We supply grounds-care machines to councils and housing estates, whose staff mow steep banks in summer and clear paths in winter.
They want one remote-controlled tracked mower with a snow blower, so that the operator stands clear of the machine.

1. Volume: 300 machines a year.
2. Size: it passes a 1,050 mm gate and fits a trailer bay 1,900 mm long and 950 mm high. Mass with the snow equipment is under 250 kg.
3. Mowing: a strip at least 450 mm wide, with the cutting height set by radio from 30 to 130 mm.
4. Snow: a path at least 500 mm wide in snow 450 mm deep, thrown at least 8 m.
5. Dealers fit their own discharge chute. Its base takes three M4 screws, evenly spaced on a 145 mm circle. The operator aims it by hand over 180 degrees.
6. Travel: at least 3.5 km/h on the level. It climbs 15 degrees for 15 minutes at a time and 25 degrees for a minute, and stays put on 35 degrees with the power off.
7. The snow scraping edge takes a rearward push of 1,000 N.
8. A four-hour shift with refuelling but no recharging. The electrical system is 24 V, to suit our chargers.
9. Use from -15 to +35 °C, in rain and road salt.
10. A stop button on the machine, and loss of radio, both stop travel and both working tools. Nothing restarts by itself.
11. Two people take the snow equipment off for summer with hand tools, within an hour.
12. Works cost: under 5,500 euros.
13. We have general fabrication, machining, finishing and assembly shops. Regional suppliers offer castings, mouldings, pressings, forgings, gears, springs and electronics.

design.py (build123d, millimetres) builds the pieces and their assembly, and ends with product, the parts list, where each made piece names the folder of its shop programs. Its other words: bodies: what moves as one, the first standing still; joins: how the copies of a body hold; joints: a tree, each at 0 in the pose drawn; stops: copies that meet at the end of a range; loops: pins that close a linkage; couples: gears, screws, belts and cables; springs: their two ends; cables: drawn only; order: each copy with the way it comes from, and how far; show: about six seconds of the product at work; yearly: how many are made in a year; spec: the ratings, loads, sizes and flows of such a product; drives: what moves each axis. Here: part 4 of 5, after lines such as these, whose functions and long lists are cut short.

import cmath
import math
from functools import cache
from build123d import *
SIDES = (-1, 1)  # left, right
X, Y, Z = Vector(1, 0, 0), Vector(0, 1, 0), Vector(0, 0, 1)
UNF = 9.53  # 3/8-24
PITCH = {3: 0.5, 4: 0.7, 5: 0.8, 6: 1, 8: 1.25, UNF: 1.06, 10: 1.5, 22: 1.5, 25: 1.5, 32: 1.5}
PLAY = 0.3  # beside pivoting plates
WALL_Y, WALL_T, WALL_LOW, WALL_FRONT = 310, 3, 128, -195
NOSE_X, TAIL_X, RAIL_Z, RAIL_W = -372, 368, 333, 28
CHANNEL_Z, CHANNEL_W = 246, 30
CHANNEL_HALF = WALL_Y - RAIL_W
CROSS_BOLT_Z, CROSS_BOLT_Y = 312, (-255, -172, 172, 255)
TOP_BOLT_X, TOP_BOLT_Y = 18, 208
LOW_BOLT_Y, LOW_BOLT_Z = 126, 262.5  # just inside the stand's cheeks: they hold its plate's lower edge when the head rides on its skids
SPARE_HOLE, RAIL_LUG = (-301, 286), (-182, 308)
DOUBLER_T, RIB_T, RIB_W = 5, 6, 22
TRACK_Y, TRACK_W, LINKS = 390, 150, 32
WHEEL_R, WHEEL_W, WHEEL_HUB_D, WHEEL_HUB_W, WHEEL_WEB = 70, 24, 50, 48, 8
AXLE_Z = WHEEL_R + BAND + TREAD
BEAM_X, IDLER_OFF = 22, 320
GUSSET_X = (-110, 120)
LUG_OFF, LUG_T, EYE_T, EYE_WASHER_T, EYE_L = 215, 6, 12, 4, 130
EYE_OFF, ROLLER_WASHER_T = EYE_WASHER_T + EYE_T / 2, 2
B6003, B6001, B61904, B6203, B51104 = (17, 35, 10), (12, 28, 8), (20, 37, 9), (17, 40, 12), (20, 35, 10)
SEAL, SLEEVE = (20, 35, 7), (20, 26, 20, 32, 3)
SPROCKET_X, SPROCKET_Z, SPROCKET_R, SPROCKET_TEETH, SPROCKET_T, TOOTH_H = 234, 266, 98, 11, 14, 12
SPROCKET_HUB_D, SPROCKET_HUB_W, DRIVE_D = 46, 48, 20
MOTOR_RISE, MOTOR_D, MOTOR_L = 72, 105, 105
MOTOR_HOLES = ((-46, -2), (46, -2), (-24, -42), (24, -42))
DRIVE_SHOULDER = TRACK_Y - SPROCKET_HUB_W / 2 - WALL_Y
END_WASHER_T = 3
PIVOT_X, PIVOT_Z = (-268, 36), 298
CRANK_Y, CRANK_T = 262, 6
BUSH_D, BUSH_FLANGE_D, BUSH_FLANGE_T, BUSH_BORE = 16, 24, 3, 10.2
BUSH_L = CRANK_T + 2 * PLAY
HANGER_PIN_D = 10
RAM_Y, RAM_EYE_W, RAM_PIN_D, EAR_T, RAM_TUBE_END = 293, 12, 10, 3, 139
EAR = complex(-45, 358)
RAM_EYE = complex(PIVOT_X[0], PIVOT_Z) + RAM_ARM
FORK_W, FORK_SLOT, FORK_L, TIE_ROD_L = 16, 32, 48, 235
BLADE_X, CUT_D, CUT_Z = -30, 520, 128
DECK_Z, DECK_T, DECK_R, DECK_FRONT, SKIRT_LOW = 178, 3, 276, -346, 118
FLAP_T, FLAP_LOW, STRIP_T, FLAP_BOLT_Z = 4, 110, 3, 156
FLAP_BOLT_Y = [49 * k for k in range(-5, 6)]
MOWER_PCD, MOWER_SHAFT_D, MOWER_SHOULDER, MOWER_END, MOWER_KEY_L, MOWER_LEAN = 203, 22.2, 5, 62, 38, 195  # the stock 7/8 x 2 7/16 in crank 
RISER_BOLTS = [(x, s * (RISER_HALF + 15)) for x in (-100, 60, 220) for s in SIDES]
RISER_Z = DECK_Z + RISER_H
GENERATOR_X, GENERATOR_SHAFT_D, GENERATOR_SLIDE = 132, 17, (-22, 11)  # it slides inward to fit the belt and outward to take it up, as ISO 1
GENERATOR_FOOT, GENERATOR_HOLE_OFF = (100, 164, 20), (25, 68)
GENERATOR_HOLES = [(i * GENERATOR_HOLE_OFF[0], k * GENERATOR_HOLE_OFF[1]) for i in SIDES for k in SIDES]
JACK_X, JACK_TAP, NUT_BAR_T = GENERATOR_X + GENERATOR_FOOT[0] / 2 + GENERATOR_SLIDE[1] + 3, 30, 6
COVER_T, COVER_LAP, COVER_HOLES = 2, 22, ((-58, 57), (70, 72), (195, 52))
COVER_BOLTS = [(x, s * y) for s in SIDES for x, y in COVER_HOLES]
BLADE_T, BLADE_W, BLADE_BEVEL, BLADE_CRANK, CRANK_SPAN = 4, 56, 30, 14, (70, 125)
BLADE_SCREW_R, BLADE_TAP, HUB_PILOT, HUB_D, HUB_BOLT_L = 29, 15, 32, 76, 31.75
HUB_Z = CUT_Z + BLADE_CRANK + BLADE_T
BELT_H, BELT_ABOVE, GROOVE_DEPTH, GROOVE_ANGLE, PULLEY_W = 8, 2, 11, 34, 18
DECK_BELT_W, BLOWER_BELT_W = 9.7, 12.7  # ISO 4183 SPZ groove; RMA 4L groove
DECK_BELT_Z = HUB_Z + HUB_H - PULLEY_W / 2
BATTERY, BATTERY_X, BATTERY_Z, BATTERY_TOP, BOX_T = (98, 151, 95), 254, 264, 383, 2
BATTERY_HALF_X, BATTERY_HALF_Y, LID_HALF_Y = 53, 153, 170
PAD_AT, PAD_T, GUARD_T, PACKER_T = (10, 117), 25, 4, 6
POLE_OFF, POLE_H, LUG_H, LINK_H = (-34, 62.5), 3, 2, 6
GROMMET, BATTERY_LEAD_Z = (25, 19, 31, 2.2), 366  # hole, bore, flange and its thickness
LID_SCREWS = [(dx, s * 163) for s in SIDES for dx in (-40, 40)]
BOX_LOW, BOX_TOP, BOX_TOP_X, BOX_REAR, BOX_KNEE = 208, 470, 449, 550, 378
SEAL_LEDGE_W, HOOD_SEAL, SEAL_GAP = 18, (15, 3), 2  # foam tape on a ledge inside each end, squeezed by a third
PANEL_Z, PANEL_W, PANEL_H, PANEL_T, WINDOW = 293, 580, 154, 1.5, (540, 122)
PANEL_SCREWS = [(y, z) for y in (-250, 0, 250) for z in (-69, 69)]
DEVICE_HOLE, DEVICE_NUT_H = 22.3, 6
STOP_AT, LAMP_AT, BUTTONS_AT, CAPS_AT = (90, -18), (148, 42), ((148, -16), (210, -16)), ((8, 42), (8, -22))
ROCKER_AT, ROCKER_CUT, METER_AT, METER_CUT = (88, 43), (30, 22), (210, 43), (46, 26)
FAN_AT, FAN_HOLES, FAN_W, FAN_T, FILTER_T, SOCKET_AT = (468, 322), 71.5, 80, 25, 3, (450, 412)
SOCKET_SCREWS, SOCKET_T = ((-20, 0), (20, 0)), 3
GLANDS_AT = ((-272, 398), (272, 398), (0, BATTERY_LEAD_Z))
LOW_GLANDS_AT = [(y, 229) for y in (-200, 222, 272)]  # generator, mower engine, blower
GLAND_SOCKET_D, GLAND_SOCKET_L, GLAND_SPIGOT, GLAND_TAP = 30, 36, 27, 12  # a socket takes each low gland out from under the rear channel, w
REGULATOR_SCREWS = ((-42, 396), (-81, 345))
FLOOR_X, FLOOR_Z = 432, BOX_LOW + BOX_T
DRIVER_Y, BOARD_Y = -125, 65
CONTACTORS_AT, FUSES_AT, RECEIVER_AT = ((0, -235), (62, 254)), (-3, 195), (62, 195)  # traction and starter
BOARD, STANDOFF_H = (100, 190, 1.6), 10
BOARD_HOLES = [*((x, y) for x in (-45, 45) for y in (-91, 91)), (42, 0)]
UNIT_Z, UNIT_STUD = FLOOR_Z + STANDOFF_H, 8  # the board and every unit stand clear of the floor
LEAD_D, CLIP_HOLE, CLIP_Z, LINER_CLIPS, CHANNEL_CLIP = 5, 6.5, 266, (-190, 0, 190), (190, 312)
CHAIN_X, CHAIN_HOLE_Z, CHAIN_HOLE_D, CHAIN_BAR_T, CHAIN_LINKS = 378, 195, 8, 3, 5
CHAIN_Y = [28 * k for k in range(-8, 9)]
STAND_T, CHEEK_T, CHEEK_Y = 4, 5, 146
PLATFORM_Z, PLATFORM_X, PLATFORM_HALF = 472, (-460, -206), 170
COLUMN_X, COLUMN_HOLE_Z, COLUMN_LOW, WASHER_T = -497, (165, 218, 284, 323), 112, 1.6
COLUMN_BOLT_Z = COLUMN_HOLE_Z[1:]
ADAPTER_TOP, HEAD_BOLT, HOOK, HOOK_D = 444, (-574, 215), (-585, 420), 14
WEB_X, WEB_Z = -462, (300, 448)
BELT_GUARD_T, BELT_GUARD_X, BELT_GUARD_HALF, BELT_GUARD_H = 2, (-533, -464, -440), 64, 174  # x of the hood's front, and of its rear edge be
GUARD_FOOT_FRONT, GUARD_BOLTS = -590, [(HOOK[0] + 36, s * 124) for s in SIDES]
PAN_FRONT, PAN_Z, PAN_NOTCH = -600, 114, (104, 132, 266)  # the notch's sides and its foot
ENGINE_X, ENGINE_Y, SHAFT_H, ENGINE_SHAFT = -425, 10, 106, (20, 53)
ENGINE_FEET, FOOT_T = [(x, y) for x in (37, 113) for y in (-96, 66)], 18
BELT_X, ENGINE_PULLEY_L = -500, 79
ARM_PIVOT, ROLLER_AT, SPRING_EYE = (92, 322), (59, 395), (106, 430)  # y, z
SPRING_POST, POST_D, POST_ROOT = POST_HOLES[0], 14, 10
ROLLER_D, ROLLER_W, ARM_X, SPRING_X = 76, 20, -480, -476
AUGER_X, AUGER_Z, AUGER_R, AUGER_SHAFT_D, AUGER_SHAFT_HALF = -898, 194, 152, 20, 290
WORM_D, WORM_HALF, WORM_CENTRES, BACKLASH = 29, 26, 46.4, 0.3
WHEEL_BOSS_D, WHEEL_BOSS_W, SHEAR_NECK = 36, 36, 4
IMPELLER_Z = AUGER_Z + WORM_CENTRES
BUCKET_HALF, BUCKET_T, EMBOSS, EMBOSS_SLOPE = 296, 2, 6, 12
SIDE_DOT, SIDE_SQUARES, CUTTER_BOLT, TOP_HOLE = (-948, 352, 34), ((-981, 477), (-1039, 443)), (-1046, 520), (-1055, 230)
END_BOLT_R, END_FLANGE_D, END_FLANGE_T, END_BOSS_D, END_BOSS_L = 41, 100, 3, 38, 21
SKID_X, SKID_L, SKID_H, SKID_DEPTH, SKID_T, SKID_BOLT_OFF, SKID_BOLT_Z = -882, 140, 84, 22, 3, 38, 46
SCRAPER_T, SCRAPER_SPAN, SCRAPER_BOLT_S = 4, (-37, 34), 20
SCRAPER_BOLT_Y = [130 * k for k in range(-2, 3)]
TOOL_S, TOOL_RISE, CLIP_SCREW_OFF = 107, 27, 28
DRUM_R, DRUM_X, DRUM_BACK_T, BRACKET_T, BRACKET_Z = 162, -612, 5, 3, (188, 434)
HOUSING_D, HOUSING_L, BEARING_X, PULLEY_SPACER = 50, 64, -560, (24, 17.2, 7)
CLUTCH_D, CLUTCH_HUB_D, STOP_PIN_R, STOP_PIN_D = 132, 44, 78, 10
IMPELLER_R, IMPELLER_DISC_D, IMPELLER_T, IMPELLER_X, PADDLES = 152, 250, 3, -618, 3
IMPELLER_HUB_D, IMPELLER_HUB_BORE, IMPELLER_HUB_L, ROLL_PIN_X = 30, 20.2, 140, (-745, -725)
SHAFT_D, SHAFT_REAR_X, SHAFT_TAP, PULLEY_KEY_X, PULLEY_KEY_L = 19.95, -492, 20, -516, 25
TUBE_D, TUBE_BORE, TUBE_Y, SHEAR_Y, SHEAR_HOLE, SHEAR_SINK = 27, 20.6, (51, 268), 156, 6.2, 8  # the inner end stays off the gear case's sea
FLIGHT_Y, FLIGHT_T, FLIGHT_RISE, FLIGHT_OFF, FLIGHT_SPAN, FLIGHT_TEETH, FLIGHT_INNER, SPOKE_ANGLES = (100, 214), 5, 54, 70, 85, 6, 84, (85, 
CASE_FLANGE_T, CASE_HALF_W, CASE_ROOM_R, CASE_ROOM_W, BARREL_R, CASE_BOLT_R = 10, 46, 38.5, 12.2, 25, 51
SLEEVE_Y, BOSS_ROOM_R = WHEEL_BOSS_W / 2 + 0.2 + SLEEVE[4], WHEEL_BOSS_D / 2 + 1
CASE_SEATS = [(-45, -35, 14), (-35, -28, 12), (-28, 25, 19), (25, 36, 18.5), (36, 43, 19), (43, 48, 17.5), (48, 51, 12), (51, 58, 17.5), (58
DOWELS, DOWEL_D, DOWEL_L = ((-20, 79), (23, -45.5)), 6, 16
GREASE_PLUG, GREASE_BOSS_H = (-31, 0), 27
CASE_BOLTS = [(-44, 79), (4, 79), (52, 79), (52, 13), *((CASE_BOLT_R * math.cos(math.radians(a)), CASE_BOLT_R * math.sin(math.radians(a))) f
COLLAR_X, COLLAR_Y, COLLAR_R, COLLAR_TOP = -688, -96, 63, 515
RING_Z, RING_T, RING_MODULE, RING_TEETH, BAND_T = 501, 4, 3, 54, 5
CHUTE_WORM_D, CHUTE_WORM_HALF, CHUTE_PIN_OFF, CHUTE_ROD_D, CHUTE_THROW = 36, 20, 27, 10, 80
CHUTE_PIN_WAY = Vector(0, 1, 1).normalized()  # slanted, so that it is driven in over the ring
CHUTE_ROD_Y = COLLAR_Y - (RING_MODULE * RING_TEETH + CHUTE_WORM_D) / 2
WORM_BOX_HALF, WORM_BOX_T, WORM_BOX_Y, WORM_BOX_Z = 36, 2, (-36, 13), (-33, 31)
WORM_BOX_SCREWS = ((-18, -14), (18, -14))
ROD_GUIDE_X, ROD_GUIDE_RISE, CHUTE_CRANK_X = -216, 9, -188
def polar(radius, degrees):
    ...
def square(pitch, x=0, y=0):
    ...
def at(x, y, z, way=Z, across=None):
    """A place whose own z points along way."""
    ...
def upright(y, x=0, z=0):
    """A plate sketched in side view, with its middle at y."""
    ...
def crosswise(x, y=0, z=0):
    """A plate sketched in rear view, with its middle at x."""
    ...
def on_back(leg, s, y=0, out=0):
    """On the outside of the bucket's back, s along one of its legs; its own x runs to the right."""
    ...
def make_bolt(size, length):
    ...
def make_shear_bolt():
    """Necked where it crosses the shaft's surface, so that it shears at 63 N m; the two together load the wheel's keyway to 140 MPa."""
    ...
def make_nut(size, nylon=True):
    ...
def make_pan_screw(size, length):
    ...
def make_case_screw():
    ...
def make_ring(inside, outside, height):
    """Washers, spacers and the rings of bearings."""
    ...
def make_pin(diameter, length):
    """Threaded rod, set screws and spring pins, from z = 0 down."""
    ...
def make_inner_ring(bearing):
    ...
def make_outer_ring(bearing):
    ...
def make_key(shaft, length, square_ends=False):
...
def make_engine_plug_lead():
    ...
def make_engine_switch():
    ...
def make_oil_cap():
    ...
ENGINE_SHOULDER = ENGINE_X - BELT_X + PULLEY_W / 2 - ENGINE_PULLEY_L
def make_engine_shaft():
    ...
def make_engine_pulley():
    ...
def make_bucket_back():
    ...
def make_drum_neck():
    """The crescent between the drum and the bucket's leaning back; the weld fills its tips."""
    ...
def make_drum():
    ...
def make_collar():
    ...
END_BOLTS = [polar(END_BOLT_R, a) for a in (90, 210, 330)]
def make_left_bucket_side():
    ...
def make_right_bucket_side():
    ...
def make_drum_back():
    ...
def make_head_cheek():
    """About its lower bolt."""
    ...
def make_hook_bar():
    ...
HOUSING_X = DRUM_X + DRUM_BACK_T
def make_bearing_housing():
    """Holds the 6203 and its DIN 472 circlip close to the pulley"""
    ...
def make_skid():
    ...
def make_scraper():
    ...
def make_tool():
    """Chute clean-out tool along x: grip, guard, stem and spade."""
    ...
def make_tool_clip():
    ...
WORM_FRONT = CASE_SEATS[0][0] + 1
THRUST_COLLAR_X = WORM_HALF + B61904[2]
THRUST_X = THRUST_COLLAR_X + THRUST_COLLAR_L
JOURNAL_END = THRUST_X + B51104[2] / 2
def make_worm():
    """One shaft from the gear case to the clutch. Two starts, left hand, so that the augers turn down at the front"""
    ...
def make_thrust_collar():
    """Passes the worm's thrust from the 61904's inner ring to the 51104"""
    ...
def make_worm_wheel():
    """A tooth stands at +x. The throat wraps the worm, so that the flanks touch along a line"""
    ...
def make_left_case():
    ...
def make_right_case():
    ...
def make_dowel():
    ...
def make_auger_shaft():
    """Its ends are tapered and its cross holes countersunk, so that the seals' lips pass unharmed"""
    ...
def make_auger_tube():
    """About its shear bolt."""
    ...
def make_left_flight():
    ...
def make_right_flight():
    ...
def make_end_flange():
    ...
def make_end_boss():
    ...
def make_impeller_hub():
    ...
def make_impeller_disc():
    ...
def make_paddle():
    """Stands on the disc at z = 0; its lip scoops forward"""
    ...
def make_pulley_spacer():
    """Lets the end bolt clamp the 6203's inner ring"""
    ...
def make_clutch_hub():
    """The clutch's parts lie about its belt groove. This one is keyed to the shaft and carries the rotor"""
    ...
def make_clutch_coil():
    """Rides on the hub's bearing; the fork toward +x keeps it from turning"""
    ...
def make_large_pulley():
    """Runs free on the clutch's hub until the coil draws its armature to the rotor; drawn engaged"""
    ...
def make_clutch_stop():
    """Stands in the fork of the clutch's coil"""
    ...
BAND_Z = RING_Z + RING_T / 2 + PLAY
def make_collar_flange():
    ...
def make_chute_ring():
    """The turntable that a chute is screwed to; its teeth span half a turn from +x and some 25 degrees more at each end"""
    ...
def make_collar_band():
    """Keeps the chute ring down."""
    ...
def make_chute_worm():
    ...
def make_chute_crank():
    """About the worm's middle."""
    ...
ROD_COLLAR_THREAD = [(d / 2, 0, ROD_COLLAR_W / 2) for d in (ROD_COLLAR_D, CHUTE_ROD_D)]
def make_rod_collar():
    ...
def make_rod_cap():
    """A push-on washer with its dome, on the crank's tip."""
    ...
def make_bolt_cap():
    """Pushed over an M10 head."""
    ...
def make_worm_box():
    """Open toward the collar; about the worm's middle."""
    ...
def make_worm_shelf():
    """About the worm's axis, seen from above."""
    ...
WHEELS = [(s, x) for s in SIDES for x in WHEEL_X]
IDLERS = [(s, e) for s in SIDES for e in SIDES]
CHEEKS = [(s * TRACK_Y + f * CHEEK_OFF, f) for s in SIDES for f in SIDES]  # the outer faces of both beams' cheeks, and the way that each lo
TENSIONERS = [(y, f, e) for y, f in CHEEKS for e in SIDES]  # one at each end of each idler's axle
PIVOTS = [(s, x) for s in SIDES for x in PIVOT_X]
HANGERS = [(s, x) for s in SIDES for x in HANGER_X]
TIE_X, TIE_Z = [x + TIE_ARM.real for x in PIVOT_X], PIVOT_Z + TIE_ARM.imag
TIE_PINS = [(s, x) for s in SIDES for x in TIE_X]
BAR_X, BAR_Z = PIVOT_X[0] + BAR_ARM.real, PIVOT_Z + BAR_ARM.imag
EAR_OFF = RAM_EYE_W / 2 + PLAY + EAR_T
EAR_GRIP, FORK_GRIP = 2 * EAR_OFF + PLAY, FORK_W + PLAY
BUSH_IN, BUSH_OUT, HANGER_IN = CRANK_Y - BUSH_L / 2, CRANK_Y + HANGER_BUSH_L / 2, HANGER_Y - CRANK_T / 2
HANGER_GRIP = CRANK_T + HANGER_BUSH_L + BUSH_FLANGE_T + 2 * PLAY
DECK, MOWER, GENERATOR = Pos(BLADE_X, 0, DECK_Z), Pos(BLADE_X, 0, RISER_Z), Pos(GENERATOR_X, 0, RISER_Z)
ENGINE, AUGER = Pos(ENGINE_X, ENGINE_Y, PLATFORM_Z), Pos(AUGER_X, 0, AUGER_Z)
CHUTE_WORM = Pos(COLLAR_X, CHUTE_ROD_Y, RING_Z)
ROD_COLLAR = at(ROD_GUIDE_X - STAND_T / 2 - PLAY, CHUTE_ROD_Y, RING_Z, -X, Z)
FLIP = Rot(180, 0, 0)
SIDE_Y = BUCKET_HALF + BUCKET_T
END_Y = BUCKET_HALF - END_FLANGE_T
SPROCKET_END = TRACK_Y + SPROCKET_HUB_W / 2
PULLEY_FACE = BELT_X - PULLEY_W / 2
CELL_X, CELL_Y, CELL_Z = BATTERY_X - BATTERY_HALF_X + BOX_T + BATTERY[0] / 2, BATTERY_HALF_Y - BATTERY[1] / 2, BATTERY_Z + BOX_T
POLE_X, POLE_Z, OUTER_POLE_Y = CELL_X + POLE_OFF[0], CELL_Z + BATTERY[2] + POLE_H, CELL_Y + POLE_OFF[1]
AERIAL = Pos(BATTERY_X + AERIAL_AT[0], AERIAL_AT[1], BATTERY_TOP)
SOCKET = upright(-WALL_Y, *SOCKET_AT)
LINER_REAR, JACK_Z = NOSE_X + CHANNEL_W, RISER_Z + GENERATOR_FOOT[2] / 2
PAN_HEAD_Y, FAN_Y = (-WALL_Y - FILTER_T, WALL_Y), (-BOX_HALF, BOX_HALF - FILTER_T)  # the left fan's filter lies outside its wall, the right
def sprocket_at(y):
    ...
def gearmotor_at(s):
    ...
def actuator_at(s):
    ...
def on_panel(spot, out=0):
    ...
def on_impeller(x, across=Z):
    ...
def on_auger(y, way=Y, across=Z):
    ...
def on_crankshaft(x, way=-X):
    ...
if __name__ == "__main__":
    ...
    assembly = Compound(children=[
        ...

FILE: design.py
        *[at(LINER_X, s * CHANNEL_HALF, CHANNEL_Z, Z, s * X) * make_rail_liner() for s in SIDES],  # Rail liner
        *[at(x, s * (WALL_Y - WALL_T), CHANNEL_Z, -s * X, -s * Y) * make_wall_rib() for s in SIDES for x in GUSSET_X],  # Wall rib
        *[at(RAIL_LUG[0], s * WALL_Y, RAIL_LUG[1], s * X, s * Y) * make_rail_lug() for s in SIDES],  # Rail lug
        crosswise(NOSE_X + CHANNEL_W - WALL_T / 2, 0, (RAIL_Z + CHANNEL_Z) / 2) * make_channel_liner(),  # Channel liner-1
        *[at(LINER_X + x, CHANNEL_HALF, CLIP_Z, -Y) * make_cable_clip() for x in LINER_CLIPS],  # Cable clip
        at(LINER_REAR, *CHANNEL_CLIP, X, Z) * make_cable_clip(),  # Cable clip-4

        *[at(x, s * TRACK_Y, AXLE_Z, Y) * make_wheel() for s, x in WHEELS],  # Wheel
        *[at(x, s * TRACK_Y, AXLE_Z, Y) * make_axle() for s, x in WHEELS],  # Axle
        *[at(x, s * TRACK_Y + e * (WHEEL_HUB_W / 2 - B6003[2]), AXLE_Z, e * Y) * make_inner_ring(B6003) for s, x in WHEELS for e in SIDES],  # Wheel bearing inner
        *[at(x, s * TRACK_Y + e * (WHEEL_HUB_W / 2 - B6003[2]), AXLE_Z, e * Y) * make_outer_ring(B6003) for s, x in WHEELS for e in SIDES],  # Wheel bearing outer
        *[at(x, s * TRACK_Y + e * SPACER_NOSE, AXLE_Z, e * Y) * make_axle_spacer() for s, x in WHEELS for e in SIDES],  # Axle spacer
        *[at(BEAM_X, y, AXLE_Z, f * Y) * make_ring(10.5, 20, ROLLER_WASHER_T) for y, f in CHEEKS],  # Axle washer
        *[at(BEAM_X, y + f * ROLLER_WASHER_T, AXLE_Z, f * Y) * make_bolt(10, 25) for y, f in CHEEKS],  # Axle bolt
        *[at(BEAM_X + e * IDLER_OFF, y, AXLE_Z, f * Y) * make_ring(10.5, 25, EYE_WASHER_T) for y, f, e in TENSIONERS],  # Eye washer
        *[at(BEAM_X + e * IDLER_OFF, y + f * EYE_OFF, AXLE_Z, f * Y, -e * X) * make_eye_bolt() for y, f, e in TENSIONERS],  # Eye bolt
        *[at(BEAM_X + e * (LUG_OFF + k * LUG_T / 2), y + f * EYE_OFF, AXLE_Z, e * k * X, Z) * make_nut(10, False) for k in (1, -1) for y, f, e in TENSIONERS],  # Tension nut
        *[at(BEAM_X + e * IDLER_OFF, y + f * (EYE_OFF + EYE_T / 2), AXLE_Z, f * Y) * make_bolt(10, 40) for y, f, e in TENSIONERS],  # Idler bolt
        *[gearmotor_at(s) * make_gearmotor_case() for s in SIDES],  # Gearmotor case
        *[gearmotor_at(s) * Pos(0, MOTOR_RISE, 12 - MOTOR_L) * make_gearmotor_can() for s in SIDES],  # Gearmotor can
        *[gearmotor_at(s) * Pos(0, MOTOR_RISE, -MOTOR_L) * Rot(0, 180, 0) * make_gearmotor_brake() for s in SIDES],  # Gearmotor brake
        *[sprocket_at(s * WALL_Y) * make_gearmotor_shaft() for s in SIDES],  # Gearmotor shaft
        *[at(SPROCKET_X + x, s * (WALL_Y - WALL_T - DOUBLER_T), SPROCKET_Z + z, -s * Y) * make_bolt(8, 20) for s in SIDES for x, z in MOTOR_HOLES],  # Motor bolt
        *[sprocket_at(s * (WALL_Y + (DRIVE_SHOULDER + DRIVE_END) / 2)) * make_key(DRIVE_D, 36) for s in SIDES],  # Sprocket key
        *[sprocket_at(s * TRACK_Y) * make_sprocket() for s in SIDES],  # Sprocket
        *[sprocket_at(s * SPROCKET_END) * make_ring(8.4, 30, END_WASHER_T) for s in SIDES],  # End washer
        *[sprocket_at(s * (SPROCKET_END + END_WASHER_T)) * make_bolt(8, 20) for s in SIDES],  # End bolt
        *[Pos(0, s * TRACK_Y, 0) * make_track() for s in SIDES],  # Track

        *[upright(s * CRANK_Y, PIVOT_X[0], PIVOT_Z) * make_front_crank() for s in SIDES],  # Front crank
        *[upright(s * CRANK_Y, PIVOT_X[1], PIVOT_Z) * make_rear_crank() for s in SIDES],  # Rear crank
        *[at(RAM_EYE.real, s * (CRANK_Y + CRANK_T / 2), RAM_EYE.imag, s * Y) * make_crank_stud() for s in SIDES],  # Crank stud
        at(BAR_X, 0, BAR_Z, Y) * make_cross_bar(),  # Cross bar-1
        *[at(BAR_X, s * (CRANK_Y + CRANK_T / 2), BAR_Z, s * Y) * make_bolt(10, 20) for s in SIDES],  # Bar bolt
        *[at(x, s * BUSH_IN, PIVOT_Z, s * Y) * make_pivot_bush() for s, x in PIVOTS],  # Pivot bush
        *[at(PIVOT_X[0], s * WALL_Y, PIVOT_Z, s * Y) * make_bolt(10, 70) for s in SIDES],  # Pivot bolt
        *[at(PIVOT_X[0], s * (BUSH_IN - BUSH_FLANGE_T), PIVOT_Z, -s * Y) * make_nut(10) for s in SIDES],  # Pivot nut
        *[at(PIVOT_X[1], s * (BUSH_IN - BUSH_FLANGE_T), PIVOT_Z, -s * Y) * make_bolt(10, 25) for s in SIDES],  # Rear pivot bolt
        *[at(x, s * BUSH_OUT, HANGER_Z, -s * Y) * make_hanger_bush() for s, x in HANGERS],  # Hanger bush
        *[at(x, s * HANGER_IN, HANGER_Z, s * Y) * make_clevis_pin(HANGER_PIN_D, HANGER_GRIP) for s, x in HANGERS],  # Hanger pin
        *[at(x, s * (HANGER_IN + HANGER_GRIP), HANGER_Z, s * Y, -Z) * make_e_clip(HANGER_PIN_D) for s, x in HANGERS],  # Hanger clip
        *[at(x, s * CRANK_Y, TIE_Z, Y, way) * make_fork() for s in SIDES for x, way in zip(TIE_X, (X, -X))],  # Fork
        *[crosswise((sum(TIE_X) + TIE_ROD_L) / 2, s * CRANK_Y, TIE_Z) * make_pin(8, TIE_ROD_L) for s in SIDES],  # Tie rod
        *[at(x + e * FORK_L, s * CRANK_Y, TIE_Z, e * X) * make_nut(8, False) for s in SIDES for x, e in zip(TIE_X, (1, -1))],  # Tie nut
        *[at(x, s * (CRANK_Y - FORK_W / 2), TIE_Z, s * Y) * make_clevis_pin(8, FORK_GRIP) for s, x in TIE_PINS],  # Fork pin
        *[at(x, s * (CRANK_Y - FORK_W / 2 + FORK_GRIP), TIE_Z, s * Y, -Z) * make_e_clip(8) for s, x in TIE_PINS],  # Fork clip
        *[actuator_at(s) * make_actuator_housing() for s in SIDES],  # Actuator housing
        *[actuator_at(s) * make_actuator_motor() for s in SIDES],  # Actuator motor
        *[actuator_at(s) * make_actuator_wiper() for s in SIDES],  # Actuator wiper
        *[actuator_at(s) * make_actuator_rod() for s in SIDES],  # Actuator rod
        *[at(EAR.real, s * (RAM_Y + EAR_OFF), EAR.imag, -s * Y) * make_clevis_pin(RAM_PIN_D, EAR_GRIP) for s in SIDES],  # Actuator pin
        *[at(EAR.real, s * (RAM_Y + EAR_OFF - EAR_GRIP), EAR.imag, -s * Y, -Z) * make_e_clip(RAM_PIN_D) for s in SIDES],  # Actuator clip
        *[at(RAM_EYE.real, s * (RAM_Y + RAM_EYE_W / 2 + PLAY), RAM_EYE.imag, s * Y, -Z) * make_e_clip(RAM_PIN_D) for s in SIDES],  # Actuator clip

        DECK * make_deck_top(),  # Deck top-1
        *[at(BLADE_X, 0, SKIRT_LOW + SKIRT_H / 2, -s * Z) * make_deck_skirt() for s in SIDES],  # Deck skirt
        Pos(BLADE_X, 0, SKIRT_LOW + SKIRT_H / 2) * make_rear_baffle(),  # Rear baffle-1
        *[DECK * at(0, 0, -DECK_T - COVER_T / 2, s * Z) * make_belt_cover() for s in SIDES],  # Belt cover
        *[DECK * at(x, y, -DECK_T - COVER_T, -Z) * make_bolt(6, 12) for x, y in COVER_BOLTS],  # Cover bolt
        *[DECK * Pos(x, y) * make_nut(6, False) for x, y in COVER_BOLTS],  # Cover nut
        DECK * make_riser(),  # Riser-1
        crosswise(JACK_X + LUG_T / 2, 0, JACK_Z) * make_jack_lug(),  # Jack lug-1
        *[DECK * at(x, y, -DECK_T, -Z) * make_bolt(8, 16) for x, y in RISER_BOLTS],  # Riser bolt
        *[DECK * Pos(x, y, DECK_T) * make_nut(8) for x, y in RISER_BOLTS],  # Riser nut
        *[upright(s * HANGER_Y, x, HANGER_Z) * make_hanger() for s, x in HANGERS],  # Hanger
        crosswise(DECK_FRONT - FLAP_T / 2, 0, FLAP_BOLT_Z) * make_flap(),  # Flap-1
        crosswise(DECK_FRONT - FLAP_T - STRIP_T / 2, 0, FLAP_BOLT_Z) * make_flap_strip(),  # Flap strip-1
        *[at(DECK_FRONT - FLAP_T - STRIP_T, y, FLAP_BOLT_Z, -X) * make_bolt(6, 20) for y in FLAP_BOLT_Y],  # Flap bolt
        *[at(DECK_FRONT + DECK_T, y, FLAP_BOLT_Z, X) * make_nut(6) for y in FLAP_BOLT_Y],  # Flap nut
        MOWER * make_mower_block(),  # Mower engine block-1
        MOWER * make_mower_valve_cover(),  # Mower engine valve cover-1
        MOWER * make_mower_shroud(),  # Mower engine shroud-1
        MOWER * make_mower_recoil(),  # Mower engine recoil-1
        MOWER * Pos(*MOWER_CAP) * make_mower_fuel_cap(),  # Mower engine fuel cap-1
        MOWER * make_mower_air_box(),  # Mower engine air box-1
        MOWER * make_mower_silencer(),  # Mower engine silencer-1
        MOWER * FLIP * make_mower_shaft(),  # Mower engine shaft-1
        *[MOWER * at(x, y, -DECK_T, -Z) * make_bolt(8, 20) for x, y in MOWER_HOLES],  # Mower bolt
        MOWER * FLIP * Pos(0, 0, (MOWER_SHOULDER + MOWER_END) / 2) * make_key(MOWER_SHAFT_D, MOWER_KEY_L),  # Blade key-1
        Pos(BLADE_X, 0, HUB_Z) * make_blade_hub(),  # Blade hub-1
        Pos(BLADE_X, 0, CUT_Z) * make_blade(),  # Blade-1
        at(BLADE_X, 0, HUB_Z - BLADE_T, -Z) * make_ring(10, 40, BLADE_T),  # Hub washer-1
        at(BLADE_X, 0, HUB_Z - 2 * BLADE_T, -Z) * make_bolt(UNF, HUB_BOLT_L),  # Hub bolt-1
        *[at(BLADE_X + s * BLADE_SCREW_R, 0, HUB_Z - BLADE_T, -Z) * make_bolt(8, 16) for s in SIDES],  # Blade bolt
        GENERATOR * make_generator_body(),  # Generator body-1
        GENERATOR * FLIP * make_generator_shaft(),  # Generator shaft-1
        *[GENERATOR * Pos(0, s * GENERATOR_HOLE_OFF[1], -DECK_T) * make_nut_bar() for s in SIDES],  # Nut bar
        *[GENERATOR * Pos(x, y, GENERATOR_FOOT[2]) * make_bolt(8, 30) for x, y in GENERATOR_HOLES],  # Generator bolt
        crosswise(JACK_X + LUG_T, 0, JACK_Z) * make_bolt(8, 35),  # Jack bolt-1
        at(GENERATOR_X, 0, RISER_Z - GENERATOR_SHOULDER - (GENERATOR_PULLEY_L - 1) / 2, -Z) * make_key(GENERATOR_SHAFT_D, 18),  # Generator key-1
        Pos(GENERATOR_X, 0, DECK_BELT_Z) * make_generator_pulley(),  # Generator pulley-1
        at(GENERATOR_X, 0, DECK_BELT_Z - PULLEY_W / 2, -Z) * make_ring(6.4, 26, END_WASHER_T),  # Generator washer-1
        at(GENERATOR_X, 0, DECK_BELT_Z - PULLEY_W / 2 - END_WASHER_T, -Z) * make_bolt(6, 16),  # Generator pulley bolt-1
        Pos(BLADE_X, 0, DECK_BELT_Z) * make_belt(DECK_BELT, DECK_BELT_W),  # Generator belt-1

        Pos(BATTERY_X, 0, BATTERY_Z) * make_battery_tray(),  # Battery tray-1
        crosswise(BATTERY_X - BATTERY_HALF_X, 0, BATTERY_Z) * make_tray_front(),  # Tray front-1
        Pos(BATTERY_X, -BATTERY_HALF_Y, BATTERY_Z) * make_left_tray_end(),  # Left tray end-1
        Pos(BATTERY_X, BATTERY_HALF_Y, BATTERY_Z) * make_right_tray_end(),  # Right tray end-1
        *[Pos(CELL_X, s * CELL_Y, CELL_Z) * make_battery() for s in SIDES],  # Battery
        *[at(BATTERY_X + BATTERY_HALF_X - BOX_T, s * CELL_Y, CELL_Z + BATTERY[2] / 2, -X) * make_battery_packer() for s in SIDES],  # Battery packer
        at(CELL_X, BATTERY[1] / 2 - CELL_Y, CELL_Z + BATTERY[2] / 2, Y) * make_battery_packer(),  # Battery packer-3
        Pos(POLE_X, 0, POLE_Z) * make_main_fuse(),  # Main fuse-1
        *[at(POLE_X, s * OUTER_POLE_Y, POLE_Z, Z, -s * Y) * make_cable_lug() for s in SIDES],  # Cable lug
        *[Pos(POLE_X, s * y, POLE_Z + LUG_H) * make_bolt(5, 10) for y in (LINK_HALF, OUTER_POLE_Y) for s in SIDES],  # Pole screw
        crosswise(BATTERY_X + BATTERY_HALF_X, 0, BATTERY_LEAD_Z) * make_grommet(),  # Grommet-1
        AERIAL * make_aerial(),  # Aerial-1
        AERIAL * at(0, 0, -BOX_T, -Z) * make_nut(6, False),  # Aerial nut-1
        *[Pos(BATTERY_X + PAD_AT[0], s * PAD_AT[1], BATTERY_TOP - GUARD_T - PAD_T) * make_battery_pad() for s in SIDES],  # Battery pad
        Pos(BATTERY_X, 0, BATTERY_TOP - GUARD_T) * make_terminal_guard(),  # Terminal guard-1
        Pos(BATTERY_X, 0, BATTERY_TOP) * make_battery_lid(),  # Battery lid-1
        *[Pos(BATTERY_X + x, y, BATTERY_TOP + BOX_T) * make_pan_screw(4, 8) for x, y in LID_SCREWS],  # Lid screw
        *[at(BATTERY_X + x, y, BATTERY_TOP - BOX_T, -Z) * make_nut(4, False) for x, y in LID_SCREWS],  # Lid nut
        Pos(TAIL_X, 0, BOX_LOW) * make_box_base(),  # Box base-1
        ABOUT_WINDOW.inverse() * make_box_back(),  # Box back-1
        ABOUT_WINDOW.inverse() * make_box_hood(),  # Box hood-1
        *[Pos(BOX_REAR, s * (BOX_HALF - SEAL_LEDGE_W / 2), PANEL_Z) * make_seal_ledge() for s in SIDES],  # Seal ledge
        *[Pos(BOX_REAR, s * (BOX_HALF - HOOD_SEAL[0] / 2), PANEL_Z) * make_hood_seal() for s in SIDES],  # Hood seal
        *[place * make_pan_screw(4, 8) for place in HOOD_SCREWS],  # Hood screw
        *[place * Pos(0, 0, -2 * BOX_T) * FLIP * make_nut(4, False) for place in HOOD_SCREWS],  # Hood nut
        upright(BOX_T / 2 - WALL_Y, *FAN_AT) * make_left_box_end(),  # Left box end-1
        upright(WALL_Y - BOX_T / 2, *FAN_AT) * make_right_box_end(),  # Right box end-1
        crosswise(CHAIN_X, 0, CHAIN_HOLE_Z) * make_chain_bar(),  # Chain bar-1
        *[Pos(CHAIN_X, y, CHAIN_HOLE_Z - CHAIN_HOLE_D / 2 + 0.25) * make_chain() for y in CHAIN_Y],  # Chain
        *[crosswise(TAIL_X + BOX_T, y, CROSS_BOLT_Z) * make_bolt(8, 20) for y in CROSS_BOLT_Y],  # Box bolt
        *[at(TAIL_X - WALL_T - under, y, CROSS_BOLT_Z, -X) * make_nut(8) for y, under in zip(CROSS_BOLT_Y, (0, BOX_T, BOX_T, 0))],  # Box nut
        *[at(TAIL_X, y, z, -X) * make_gland(32) for y, z in GLANDS_AT],  # Cable gland
        *[at(TAIL_X, y, z, -X) * make_gland_socket() for y, z in LOW_GLANDS_AT],  # Gland socket
        *[crosswise(TAIL_X + BOX_T, y, z) * make_socket_bush() for y, z in LOW_GLANDS_AT],  # Socket bush
        *[at(TAIL_X - GLAND_SOCKET_L, y, z, -X) * make_gland(25) for y, z in LOW_GLANDS_AT],  # Small gland
        *[crosswise(TAIL_X + BOX_T, y, z) * make_gland_nut(32) for y, z in GLANDS_AT],  # Gland nut
        *[at(FAN_AT[0], y, FAN_AT[1], -s * Y) * make_fan() for s, y in zip(SIDES, FAN_Y)],  # Fan
        *[upright(y, *FAN_AT) * make_fan_filter() for y in (-WALL_Y, BOX_HALF)],  # Fan filter
        *[at(x, y, z, s * Y) * make_pan_screw(4, 12) for s, y in zip(SIDES, PAN_HEAD_Y) for x, z in square(FAN_HOLES, *FAN_AT)],  # Fan screw
        SOCKET * make_charging_socket(),  # Charging socket-1
        *[SOCKET * Pos(x, y, SOCKET_T) * make_pan_screw(4, 10) for x, y in SOCKET_SCREWS],  # Socket screw
        *[SOCKET * at(x, y, -BOX_T, -Z) * make_nut(4, False) for x, y in SOCKET_SCREWS],  # Socket nut
        Pos(FLOOR_X, DRIVER_Y, UNIT_Z) * make_motor_driver(),  # Motor driver-1
        *[Pos(FLOOR_X + x, y, UNIT_Z) * make_contactor() for x, y in CONTACTORS_AT],  # Contactor
        Pos(FLOOR_X + FUSES_AT[0], FUSES_AT[1], UNIT_Z) * make_fuse_box(),  # Fuse box-1
        Pos(FLOOR_X + RECEIVER_AT[0], RECEIVER_AT[1], UNIT_Z) * make_receiver(),  # Receiver-1
        *[Pos(FLOOR_X + x, y, FLOOR_Z) * make_unit_standoff() for x, y in FLOOR_SCREWS],  # Unit standoff
        *[at(FLOOR_X + x, y, BOX_LOW, -Z) * make_pan_screw(4, 8) for x, y in FLOOR_SCREWS],  # Floor screw
        crosswise(TAIL_X + BOX_T, *REGULATOR_SCREWS[0]) * make_regulator(),  # Regulator-1
        *[at(TAIL_X, y, z, -X) * make_bolt(6, 12) for y, z in REGULATOR_SCREWS],  # Regulator bolt
        Pos(FLOOR_X, BOARD_Y, UNIT_Z) * make_relay_board(),  # Relay board-1
        *[Pos(FLOOR_X + x, BOARD_Y + y, FLOOR_Z) * make_standoff() for x, y in BOARD_HOLES],  # Standoff
        *[at(FLOOR_X + x, BOARD_Y + y, z, way) * make_pan_screw(3, 6) for z, way in ((UNIT_Z + BOARD[2], Z), (BOX_LOW, -Z)) for x, y in BOARD_HOLES],  # Board screw
        crosswise(BOX_REAR, 0, PANEL_Z) * make_panel(),  # Panel-1
        *[on_panel(spot) * make_pan_screw(4, 8) for spot in PANEL_SCREWS],  # Panel screw
        *[at(BOX_REAR - BOX_T, y, PANEL_Z + z, -X) * make_nut(4, False) for y, z in PANEL_SCREWS],  # Panel nut
        on_panel(STOP_AT) * make_ring(DEVICE_HOLE, 62, 1),  # Stop plate-1
        on_panel(STOP_AT, 1) * make_stop_button(),  # Stop button-1
        on_panel(LAMP_AT) * make_lamp(),  # Lamp-1
        *[on_panel(spot) * make_push_button() for spot in BUTTONS_AT],  # Push button
        *[on_panel(spot) * make_capped_device() for spot in CAPS_AT],  # Panel fuse
        *[on_panel(spot, -PANEL_T) * FLIP * make_ring(22, 29, DEVICE_NUT_H) for spot in DEVICE_SPOTS],  # Device nut
        on_panel(ROCKER_AT) * make_rocker(),  # Rocker switch-1

        on_panel(METER_AT) * make_voltmeter(),  # Voltmeter-1

        Pos(NOSE_X, 0, RAIL_Z) * make_stand_plate(),  # Stand plate-1
        *[upright(s * (CHEEK_Y - CHEEK_T / 2), COLUMN_X, COLUMN_LOW) * make_stand_cheek() for s in SIDES],  # Stand cheek
        crosswise(WEB_X + STAND_T / 2, 0, WEB_Z[0]) * make_stand_web(),  # Stand web-1
        Pos(WEB_X + STAND_T, 0, PAN_Z) * make_pulley_pan(),  # Pulley pan-1
        Pos(ENGINE_X, 0, PLATFORM_Z) * make_platform(),  # Platform-1
        crosswise(ROD_GUIDE_X, CHUTE_ROD_Y, RING_Z) * make_rod_guide(),  # Rod guide-1
        *[at(STAND_FACE, y, CROSS_BOLT_Z, -X) * make_bolt(8, 16) for y in CROSS_BOLT_Y],  # Stand bolt
        *[Pos(NOSE_X + TOP_BOLT_X, s * TOP_BOLT_Y, RAIL_Z + STAND_T) * make_bolt(8, 16) for s in SIDES],  # Stand bolt
        *[at(STAND_FACE, s * LOW_BOLT_Y, LOW_BOLT_Z, -X) * make_bolt(8, 16) for s in SIDES],  # Stand bolt
        *[crosswise(NOSE_X + WALL_T, y, CROSS_BOLT_Z) * make_nut(8, False) for y in CROSS_BOLT_Y],  # Stand nut
        *[at(NOSE_X + TOP_BOLT_X, s * TOP_BOLT_Y, RAIL_Z - WALL_T, -Z) * make_nut(8, False) for s in SIDES],  # Stand nut
        *[crosswise(NOSE_X + WALL_T, s * LOW_BOLT_Y, LOW_BOLT_Z) * make_nut(8, False) for s in SIDES],  # Stand nut
        *[upright(s * (ADAPTER_Y + STAND_T / 2), COLUMN_X, COLUMN_LOW) * make_adapter_side() for s in SIDES],  # Adapter side
        Pos(HOOK[0] + 36, 0, ADAPTER_TOP) * make_adapter_top(),  # Adapter top-1
        Pos(BELT_GUARD_X[0], 0, ADAPTER_TOP + STAND_T) * make_guard_foot(),  # Guard foot-1
        Pos(BELT_GUARD_X[0], 0, ADAPTER_TOP + STAND_T + BELT_GUARD_T) * make_belt_guard(),  # Belt guard-1
        *[Pos(x, y, ADAPTER_TOP + STAND_T + BELT_GUARD_T) * make_bolt(6, 16) for x, y in GUARD_BOLTS],  # Guard bolt
        *[at(x, y, ADAPTER_TOP, -Z) * make_nut(6, False) for x, y in GUARD_BOLTS],  # Guard nut
        *[at(COLUMN_X, s * BRACKET_Y, z, s * Y) * make_ring(8.4, 16, WASHER_T) for s in SIDES for z in COLUMN_BOLT_Z],  # Column washer
        *[at(COLUMN_X, s * (BRACKET_Y + WASHER_T), z, s * Y) * make_bolt(8, 25) for s in SIDES for z in COLUMN_BOLT_Z],  # Column bolt
        *[at(COLUMN_X, s * (CHEEK_Y - CHEEK_T), z, -s * Y) * make_nut(8) for s in SIDES for z in COLUMN_BOLT_Z],  # Column nut
        at(WEB_X, *ARM_PIVOT, -X) * make_arm_boss(),  # Arm boss-1
        at(WEB_X, *SPRING_POST, -X) * make_spring_post(),  # Spring post-1
        at(WEB_X - POST_L, *SPRING_POST, -X) * make_bolt(6, 35),  # Post bolt-1
        crosswise(WEB_X + STAND_T, *SPRING_POST) * make_nut(6),  # Post nut-1
        crosswise(ARM_X, *ARM_PIVOT) * make_idler_arm(),  # Idler arm-1
        crosswise(ARM_X - BUSH_L / 2, *ARM_PIVOT) * make_pivot_bush(),  # Pivot bush-5
        at(ARM_X - BUSH_L / 2 - BUSH_FLANGE_T, *ARM_PIVOT, -X) * make_bolt(10, 45),  # Arm bolt-1
        crosswise(WEB_X + STAND_T, *ARM_PIVOT) * make_nut(10),  # Arm nut-1
        at(ARM_X - CRANK_T / 2, *ROLLER_AT, -X) * make_ring(10.2, 18, ROLLER_HUB + ROLLER_W / 2 + 0.5),  # Belt roller hub-1
        crosswise(BELT_X, *ROLLER_AT) * make_roller_rim(),  # Belt roller rim-1
        at(BELT_X - ROLLER_W / 2 - 0.5, *ROLLER_AT, -X) * make_bolt(10, 45),  # Arm bolt-2
        crosswise(ARM_X + CRANK_T / 2, *ROLLER_AT) * make_nut(10),  # Arm nut-2
        at(SPRING_X, SPRING_ENDS[0], SPRING_POST[1], Y) * make_idler_spring(),  # Idler spring-1
        ENGINE * make_engine_block(),  # Blower engine block-1
        ENGINE * make_engine_valve_cover(),  # Blower engine valve cover-1
        ENGINE * make_engine_tank(),  # Blower engine tank-1
        ENGINE * make_engine_silencer(),  # Blower engine silencer-1
        ENGINE * make_engine_air_cleaner(),  # Blower engine air cleaner-1
        ENGINE * make_engine_cowl(),  # Blower engine cowl-1
        ENGINE * make_engine_switch(),  # Blower engine switch-1
        ENGINE * make_engine_plug_lead(),  # Blower engine plug lead-1
        *[ENGINE * place * make_engine_screw_head() for place in ENGINE_SCREWS],  # Blower engine screw head
        *[ENGINE * Location(plane) * make_oil_cap() for plane in OIL_CAPS],  # Blower engine oil cap
        on_crankshaft(ENGINE_X) * make_engine_shaft(),  # Blower engine shaft-1
        *[ENGINE * at(x, y, -STAND_T, -Z) * make_bolt(8, 35) for x, y in ENGINE_FEET],  # Engine bolt
        *[ENGINE * Pos(x, y, FOOT_T) * make_nut(8) for x, y in ENGINE_FEET],  # Engine nut
        on_crankshaft(ENGINE_X - (ENGINE_SHOULDER + ENGINE_SHAFT[1]) / 2) * make_key(ENGINE_SHAFT[0], 40),  # Engine key-1
        on_crankshaft(BELT_X, X) * make_engine_pulley(),  # Engine pulley-1
        on_crankshaft(PULLEY_FACE) * make_ring(8.4, 30, END_WASHER_T),  # End washer-3
        on_crankshaft(PULLEY_FACE - END_WASHER_T) * make_bolt(8, 50),  # Engine pulley bolt-1
        crosswise(BELT_X) * make_belt(BLOWER_BELT, BLOWER_BELT_W),  # Blower belt-1

        AUGER * make_bucket_back(),  # Bucket back-1
        upright(-BUCKET_HALF, AUGER_X, AUGER_Z) * make_left_bucket_side(),  # Left bucket side-1
        upright(BUCKET_HALF, AUGER_X, AUGER_Z) * make_right_bucket_side(),  # Right bucket side-1
        AUGER * make_drum(),  # Drum-1
        AUGER * make_drum_neck(),  # Drum neck-1
        AUGER * make_collar(),  # Collar-1
        crosswise(DRUM_X + DRUM_BACK_T / 2, 0, IMPELLER_Z) * make_drum_back(),  # Drum back-1
        *[upright(s * (HEAD_Y + BRACKET_T / 2), *HEAD_BOLT) * make_head_cheek() for s in SIDES],  # Head cheek
        at(HOOK[0], 0, HOOK[1], Y) * make_hook_bar(),  # Hook bar-1
        on_impeller(HOUSING_X) * make_bearing_housing(),  # Bearing housing-1
        crosswise(HOUSING_X, 0, IMPELLER_Z + STOP_PIN_R) * make_clutch_stop(),  # Clutch stop-1
        *[at(HEAD_BOLT[0], s * (HEAD_Y + BRACKET_T), HEAD_BOLT[1], s * Y) * make_bolt(10, 20) for s in SIDES],  # Head bolt
        at(HEAD_BOLT[0], -HEAD_Y - BRACKET_T, HEAD_BOLT[1], -Y) * make_bolt_cap(),  # Bolt cap-1
        *[at(HEAD_BOLT[0], s * ADAPTER_Y, HEAD_BOLT[1], -s * Y) * make_nut(10, False) for s in SIDES],  # Head nut
        *[at(SKID_X, s * SIDE_Y, SKID_H / 2, s * Y, -s * X) * make_skid() for s in SIDES],  # Skid
        *[at(SKID_X + e * SKID_BOLT_OFF, s * BUCKET_HALF, SKID_BOLT_Z, -s * Y) * make_bolt(8, 16) for s, e in IDLERS],  # Skid bolt
        *[at(SKID_X + e * SKID_BOLT_OFF, s * (SIDE_Y + SKID_T), SKID_BOLT_Z, s * Y) * make_nut(8) for s, e in IDLERS],  # Skid nut
        *[at(CUTTER_BOLT[0], s * (SIDE_Y + EMBOSS), CUTTER_BOLT[1], s * Y) * make_bolt(8, 16) for s in SIDES],  # Drift cutter bolt
        *[at(CUTTER_BOLT[0], s * (BUCKET_HALF + EMBOSS), CUTTER_BOLT[1], -s * Y) * make_nut(8) for s in SIDES],  # Drift cutter nut
        on_back(0, SCRAPER_BOLT_S, 0, -BUCKET_T - SCRAPER_T / 2) * make_scraper(),  # Scraper-1
        *[on_back(0, SCRAPER_BOLT_S, y, -BUCKET_T - SCRAPER_T) * FLIP * make_bolt(8, 16) for y in SCRAPER_BOLT_Y],  # Scraper bolt
        *[on_back(0, SCRAPER_BOLT_S, y) * make_nut(8) for y in SCRAPER_BOLT_Y],  # Scraper nut
        on_back(2, TOOL_S) * make_tool_clip(),  # Tool clip-1
        *[on_back(2, TOOL_S, s * CLIP_SCREW_OFF, 4) * make_bolt(6, 16) for s in SIDES],  # Clip bolt
        *[on_back(2, TOOL_S, s * CLIP_SCREW_OFF, -BUCKET_T) * FLIP * make_nut(6) for s in SIDES],  # Clip nut
        on_back(2, TOOL_S, 0, TOOL_RISE) * make_tool(),  # Clean-out tool-1

        upright(0, AUGER_X, AUGER_Z) * make_left_case(),  # Left case half-1
        upright(0, AUGER_X, AUGER_Z) * make_right_case(),  # Right case half-1
        *[upright(-CASE_FLANGE_T, AUGER_X + x, AUGER_Z + z) * make_case_screw() for x, z in CASE_BOLTS],  # Case screw
        *[upright(0, AUGER_X + x, AUGER_Z + z) * make_dowel() for x, z in DOWELS],  # Dowel
        *[at(AUGER_X + GREASE_PLUG[0], s * (GREASE_BOSS_H - 1), AUGER_Z + GREASE_PLUG[1], s * Y) * make_pin(8, 8) for s in SIDES],  # Grease plug
        on_impeller(AUGER_X, -Z) * make_worm(),  # Worm-1
        on_auger(0) * make_worm_wheel(),  # Worm wheel-1
        on_auger(0) * make_auger_shaft(),  # Auger shaft-1
        on_auger(0) * make_key(AUGER_SHAFT_D, WHEEL_BOSS_W, True),  # Wheel key-1
        on_impeller(AUGER_X + WORM_FRONT) * make_inner_ring(B6001),  # Nose bearing inner-1
        on_impeller(AUGER_X + WORM_FRONT) * make_outer_ring(B6001),  # Nose bearing outer-1
        on_impeller(AUGER_X + THRUST_COLLAR_X) * make_thrust_collar(),  # Thrust collar-1
        on_impeller(AUGER_X + THRUST_X) * make_ring(*B51104[:2], B51104[2] / 2),  # Thrust bearing shaft washer-1
        on_impeller(AUGER_X + JOURNAL_END) * make_ring(B51104[0] + 1, B51104[1], B51104[2] / 2),  # Thrust bearing housing washer-1
        on_impeller(AUGER_X + WORM_HALF) * make_inner_ring(B61904),  # Worm bearing inner-1
        on_impeller(AUGER_X + WORM_HALF) * make_outer_ring(B61904),  # Worm bearing outer-1
        *[on_auger(s * (CASE_HALF_W - SEAL[2]), s * Y) * make_seal() for s in SIDES],  # Shaft seal
        on_impeller(AUGER_X + CASE_SEATS[7][0]) * make_seal(),  # Shaft seal-3
        *[on_auger(s * y, s * Y) * make_sleeve() for y in (SLEEVE_Y, END_Y - END_BOSS_L) for s in SIDES],  # Sleeve
        *[on_auger(s * SHEAR_Y, s * Y) * make_auger_tube() for s in SIDES],  # Auger tube
        *[on_auger(-y, -Y, e * X) * make_left_flight() for y in FLIGHT_Y for e in SIDES],  # Left flight
        *[on_auger(y, -Y, e * X) * make_right_flight() for y in FLIGHT_Y for e in SIDES],  # Right flight
        *[Pos(AUGER_X, s * SHEAR_Y, AUGER_Z + TUBE_D / 2) * make_shear_bolt() for s in SIDES],  # Shear bolt
        *[at(AUGER_X, s * SHEAR_Y, AUGER_Z - TUBE_D / 2, -Z) * make_nut(6) for s in SIDES],  # Shear nut
        *[upright(s * (END_Y + END_FLANGE_T / 2), AUGER_X, AUGER_Z) * make_end_flange() for s in SIDES],  # End flange
        *[on_auger(s * END_Y, -s * Y) * make_end_boss() for s in SIDES],  # End boss
        *[at(AUGER_X + x, s * SIDE_Y, AUGER_Z + z, s * Y) * make_bolt(8, 16) for s in SIDES for x, z in END_BOLTS],  # End flange bolt
        *[at(AUGER_X + x, s * END_Y, AUGER_Z + z, -s * Y) * make_nut(8, False) for s in SIDES for x, z in END_BOLTS],  # End flange nut
        on_impeller(IMPELLER_X) * make_impeller_hub(),  # Impeller hub-1
        on_impeller(IMPELLER_X - IMPELLER_T) * make_impeller_disc(),  # Impeller disc-1
        *[at(IMPELLER_X - IMPELLER_T, 0, IMPELLER_Z, -X, Vector(0, *polar(1, 360 * k / PADDLES))) * make_paddle() for k in range(PADDLES)],  # Paddle
        *[Pos(x, 0, IMPELLER_Z + IMPELLER_HUB_D / 2) * make_pin(6, IMPELLER_HUB_D) for x in ROLL_PIN_X],  # Roll pin
        on_impeller(BEARING_X) * make_inner_ring(B6203),  # Rear bearing inner-1
        on_impeller(BEARING_X) * make_outer_ring(B6203),  # Rear bearing outer-1
        on_impeller(BEARING_X + B6203[2]) * make_circlip(),  # Circlip-1
        on_impeller(BEARING_X + B6203[2]) * make_pulley_spacer(),  # Pulley spacer-1
        on_impeller(PULLEY_KEY_X, -Z) * make_key(B6203[0], PULLEY_KEY_L),  # Pulley key-1
        on_impeller(BELT_X) * make_clutch_coil(),  # Clutch coil-1
        on_impeller(BELT_X, -Z) * make_clutch_hub(),  # Clutch hub-1
        on_impeller(BELT_X) * make_large_pulley(),  # Impeller pulley-1
        on_impeller(BELT_X + PULLEY_W / 2) * make_ring(8.4, 30, END_WASHER_T),  # End washer-4
        on_impeller(BELT_X + PULLEY_W / 2 + END_WASHER_T) * make_bolt(8, 20),  # End bolt-3

        Pos(COLLAR_X, COLLAR_Y, RING_Z - 1.5 * RING_T) * make_collar_flange(),  # Collar flange-1
        Pos(COLLAR_X, COLLAR_Y, RING_Z) * Rot(0, 0, -90) * make_chute_ring(),  # Chute ring-1
        Pos(COLLAR_X, COLLAR_Y, BAND_Z) * make_collar_band(),  # Collar band-1
        *[Pos(COLLAR_X, COLLAR_Y, (BAND_Z + COLLAR_TOP) / 2) * Rot(0, 0, 120 * k) * crosswise(COLLAR_R + BAND_T) * make_pin(5, 5) for k in range(3)],  # Band screw
        CHUTE_WORM * Pos(0, 0, WORM_BOX_Z[0]) * make_worm_shelf(),  # Worm shelf-1
        CHUTE_WORM * make_worm_box(),  # Worm box-1
        *[CHUTE_WORM * at(x, y, WORM_BOX_Z[0] - BRACKET_T, -Z) * make_pan_screw(4, 10) for x, y in WORM_BOX_SCREWS],  # Worm box screw
        *[CHUTE_WORM * Pos(x, y, WORM_BOX_Z[0] + WORM_BOX_T) * make_nut(4, False) for x, y in WORM_BOX_SCREWS],  # Worm box nut
        CHUTE_WORM * crosswise(0) * make_chute_worm(),  # Chute worm-1
        CHUTE_WORM * make_chute_crank(),  # Chute crank-1
        CHUTE_WORM * at(-WORM_BOX_HALF - PLAY, 0, 0, -X) * make_rod_cap(),  # Rod cap-1
        ROD_COLLAR * make_rod_collar(),  # Rod collar-1
        ROD_COLLAR * crosswise(*ROD_COLLAR_THREAD[0]) * make_pin(5, 5),  # Rod collar screw-1
        CHUTE_WORM * at(*(X * CHUTE_PIN_OFF + CHUTE_PIN_WAY * 10), CHUTE_PIN_WAY) * make_pin(3, 20),  # Worm pin-1
    ])


# ---------------------------------------------------------------- the product's description

def n(name, first=1, last=None):
    """Names of copies: n("Pin", 3) is the third, n("Pin", 1, 4) the first four."""
    return [f"{name}-{k}" for k in range(first, (last or first) + 1)]


def one(*names, copy=1):
    return [f"{name}-{copy}" for name in names]


def made(material, finish, *names):
    return {name: {"folder": name.lower().replace(" ", "_"), "material": material, "finish": finish} for name in names}


def standard(size, *names):
    return {name: {"bought": size} for name in names}


def unit(title, **parts):
    """A bought unit: each of its parts has (material, finish, grams, threads...)."""
    return {name.replace("_", " "): {"bought": title, "material": material, "finish": finish, "grams": grams, **({"threads": list(threads)} if threads else {})}
            for name, (material, finish, grams, *threads) in parts.items()}


def thread(size, start, end, male=False):
    return {"male": male, "d": size, "pitch": PITCH[size], "from": list(start), "to": list(end)}


def sockets(size, spots, depth):
    return [thread(size, (x, y, 0), (x, y, depth)) for x, y in spots]


def end_tap(size, end):
    return thread(size, (0, 0, end), (0, 0, end - 2.5 * size))


def joined(how, piece, others):
    return [[piece, other, how] for other in others]


def lugs(cheek_y):
    return [f"Tension lug-{k}" for k, (y, _, _) in enumerate(TENSIONERS, 1) if math.isclose(y, cheek_y)]


def put(copies, way=None, travel=40, **more):
    step = {"put": copies if isinstance(copies, list) else [copies], **more}
    return step if way is None else {**step, "from": list(way), "travel": travel}


def each(copies, way, travel=40):
    return [put(copy, way, travel) for copy in copies]


def group(name, *steps):
    return {"group": name, "steps": list(steps)}


def hinge(name, on, moves, point, axis, **more):
    return {"name": name, "type": "hinge", "on": on, "moves": moves, "at": list(point), "axis": list(axis), **more}


def cable(diameter, *through, finish="black rubber"):
    """Points are (x, y, z) on the frame, or (body, x, y, z)."""
    points = [(p[0], Vector(p[1:])) if isinstance(p[0], str) else ("frame", Vector(p)) for p in through]
    ways = [(points[min(k + 1, len(points) - 1)][1] - points[max(k - 1, 0)][1]).normalized() for k in range(len(points))]
    return {"d": diameter, "finish": finish, "through": [[body, list(point), list(way)] for (body, point), way in zip(points, ways)]}


RED, BLACK, YELLOW, ZINC = "#c8161e paint", "#141414 paint", "#f0a012 paint", "zinc steel"
STEEL, FREE_CUTTING, SHEET = "mild steel S235", "free-cutting steel 11SMnPb30", "steel DC01"
NAMED = {-1: "left", 1: "right"}
BOTH = [(k + 1, s, NAMED[s]) for k, s in enumerate(SIDES)]  # copy number, side, name
WHEEL_NAMES = [f"{NAMED[s]} {role}" for s in SIDES for role in ("front idler", "roller", "rear idler")]
DEVICE_THREAD = thread(22, (0, 0, -16), (0, 0, 0), True)
MOWER_PARTS = one(*(f"Mower engine {p}" for p in ("block", "valve cover", "shroud", "recoil", "fuel cap", "air box", "silencer")))
BLOWER_PARTS = one(*(f"Blower engine {p}" for p in ("block", "valve cover", "tank", "silencer", "air cleaner", "cowl", "switch", "plug lead")))
BLOWER_PARTS += n("Blower engine oil cap", 1, 2) + n("Blower engine screw head", 1, len(ENGINE_SCREWS))
BEND_OUT, TOOL_OUT = Vector(Plane(on_back(0, 0)).z_dir), Vector(Plane(on_back(2, 0)).z_dir)

PIECES = {
    **made("structural steel S355", RED, "Left wall", "Right wall", "Cross channel", "Rail liner", "Channel liner", "Wall rib"),
    **made(STEEL, RED, "Track beam", "Beam plate", "Gusset", "Tension lug", "Motor doubler", "Actuator ear", "Pivot boss",
           "Tapped boss", "Rail lug", "Box base", "Box back", "Box hood", "Left box end", "Right box end", "Seal ledge", "Gland socket", "Chain bar"),
    **made(SHEET, RED, "Panel"),
    **made(STEEL, BLACK, "Front crank", "Rear crank", "Crank stud", "Cross bar", "Deck top", "Deck skirt", "Rear baffle", "Belt cover", "Hanger", "Flap strip", "Riser", "Jack lug", "Battery tray", "Tray front",
           "Left tray end", "Right tray end", "Stand plate", "Stand cheek", "Stand web", "Pulley pan", "Belt guard", "Guard foot", "Platform", "Rod guide", "Adapter side", "Adapter top", "Arm boss", "Idler arm", "Auger tube", "End flange", "End boss",
           "Impeller hub", "Impeller disc", "Paddle", "Worm box", "Chute crank"),
    **made(SHEET, BLACK, "Skid"),
    **made("structural steel S355", BLACK, "Left flight", "Right flight"),
    **made(STEEL, "#f2e020 paint", "Battery lid"),
    **made(STEEL, YELLOW, "Bucket back", "Drum", "Drum neck", "Collar", "Drum back", "Head cheek", "Hook bar", "Bearing housing", "Clutch stop", "Collar flange", "Chute ring", "Collar band", "Worm shelf"),
    **made(SHEET, YELLOW, "Left bucket side", "Right bucket side"),
    **made("cast iron", "#303030 paint", "Wheel"),
    **made("ductile iron", BLACK, "Sprocket"),
    **made("steel C45", ZINC, "Axle", "Auger shaft"),
    **made(STEEL, ZINC, "Axle spacer", "Pulley spacer", "Nut bar"),
    **made(FREE_CUTTING, ZINC, "Chute worm", "Spring post"),
    **made(FREE_CUTTING, "steel", "Thrust collar"),
    **made(FREE_CUTTING, "blackened steel", "Blade hub", "Generator pulley", "Engine pulley"),
    **made("phosphor bronze", "bronze", "Pivot bush", "Hanger bush", "Worm wheel"),
    **made("alloy steel 42CrMo4", "blackened steel", "Worm"),
    **made("wear steel 450 HB", BLACK, "Blade", "Scraper"),
    **made("aluminium A356", "aluminium", "Left case half", "Right case half"),
    **made("rubber NR", "black rubber", "Flap", "Terminal guard"),
    **made("foam", "black foam", "Battery pad", "Battery packer"),
    **made("spring steel", ZINC, "Idler spring"),
    **made("FR4", "green plastic", "Relay board"),
    **standard("ISO4017 M10x20", "Bar bolt", "Head bolt"), **standard("ISO4017 M10x25", "Axle bolt", "Rear pivot bolt"), **standard("ISO7089 M10", "Axle washer"),
    **standard("ISO4017 M10x40", "Idler bolt"), **standard("ISO4017 M10x45", "Arm bolt"), **standard("ISO4017 M10x70", "Pivot bolt"),
    **standard("ISO4017 M8x16", "Blade bolt", "Riser bolt", "Skid bolt", "Drift cutter bolt", "Scraper bolt", "End flange bolt", "Stand bolt"),
    **standard("ISO4017 M8x20", "Motor bolt", "End bolt", "Mower bolt", "Box bolt"), **standard("ISO4017 M8x25", "Column bolt"), **standard("ISO4017 M8x30", "Generator bolt"),
    **standard("ISO4017 M8x35", "Engine bolt", "Jack bolt"), **standard("ISO4017 M8x50", "Engine pulley bolt"), **standard("ISO7089 M8", "Column washer"),
    **standard("ISO4017 M5x10", "Pole screw"), **standard("ISO4017 M6x35", "Post bolt"), **standard("ISO4032 M6", "Aerial nut", "Cover nut", "Guard nut"),
    **standard("ISO4017 M6x12", "Regulator bolt", "Cover bolt"), **standard("ISO4017 M6x16", "Generator pulley bolt", "Clip bolt", "Guard bolt"), **standard("ISO4017 M6x20", "Flap bolt"),
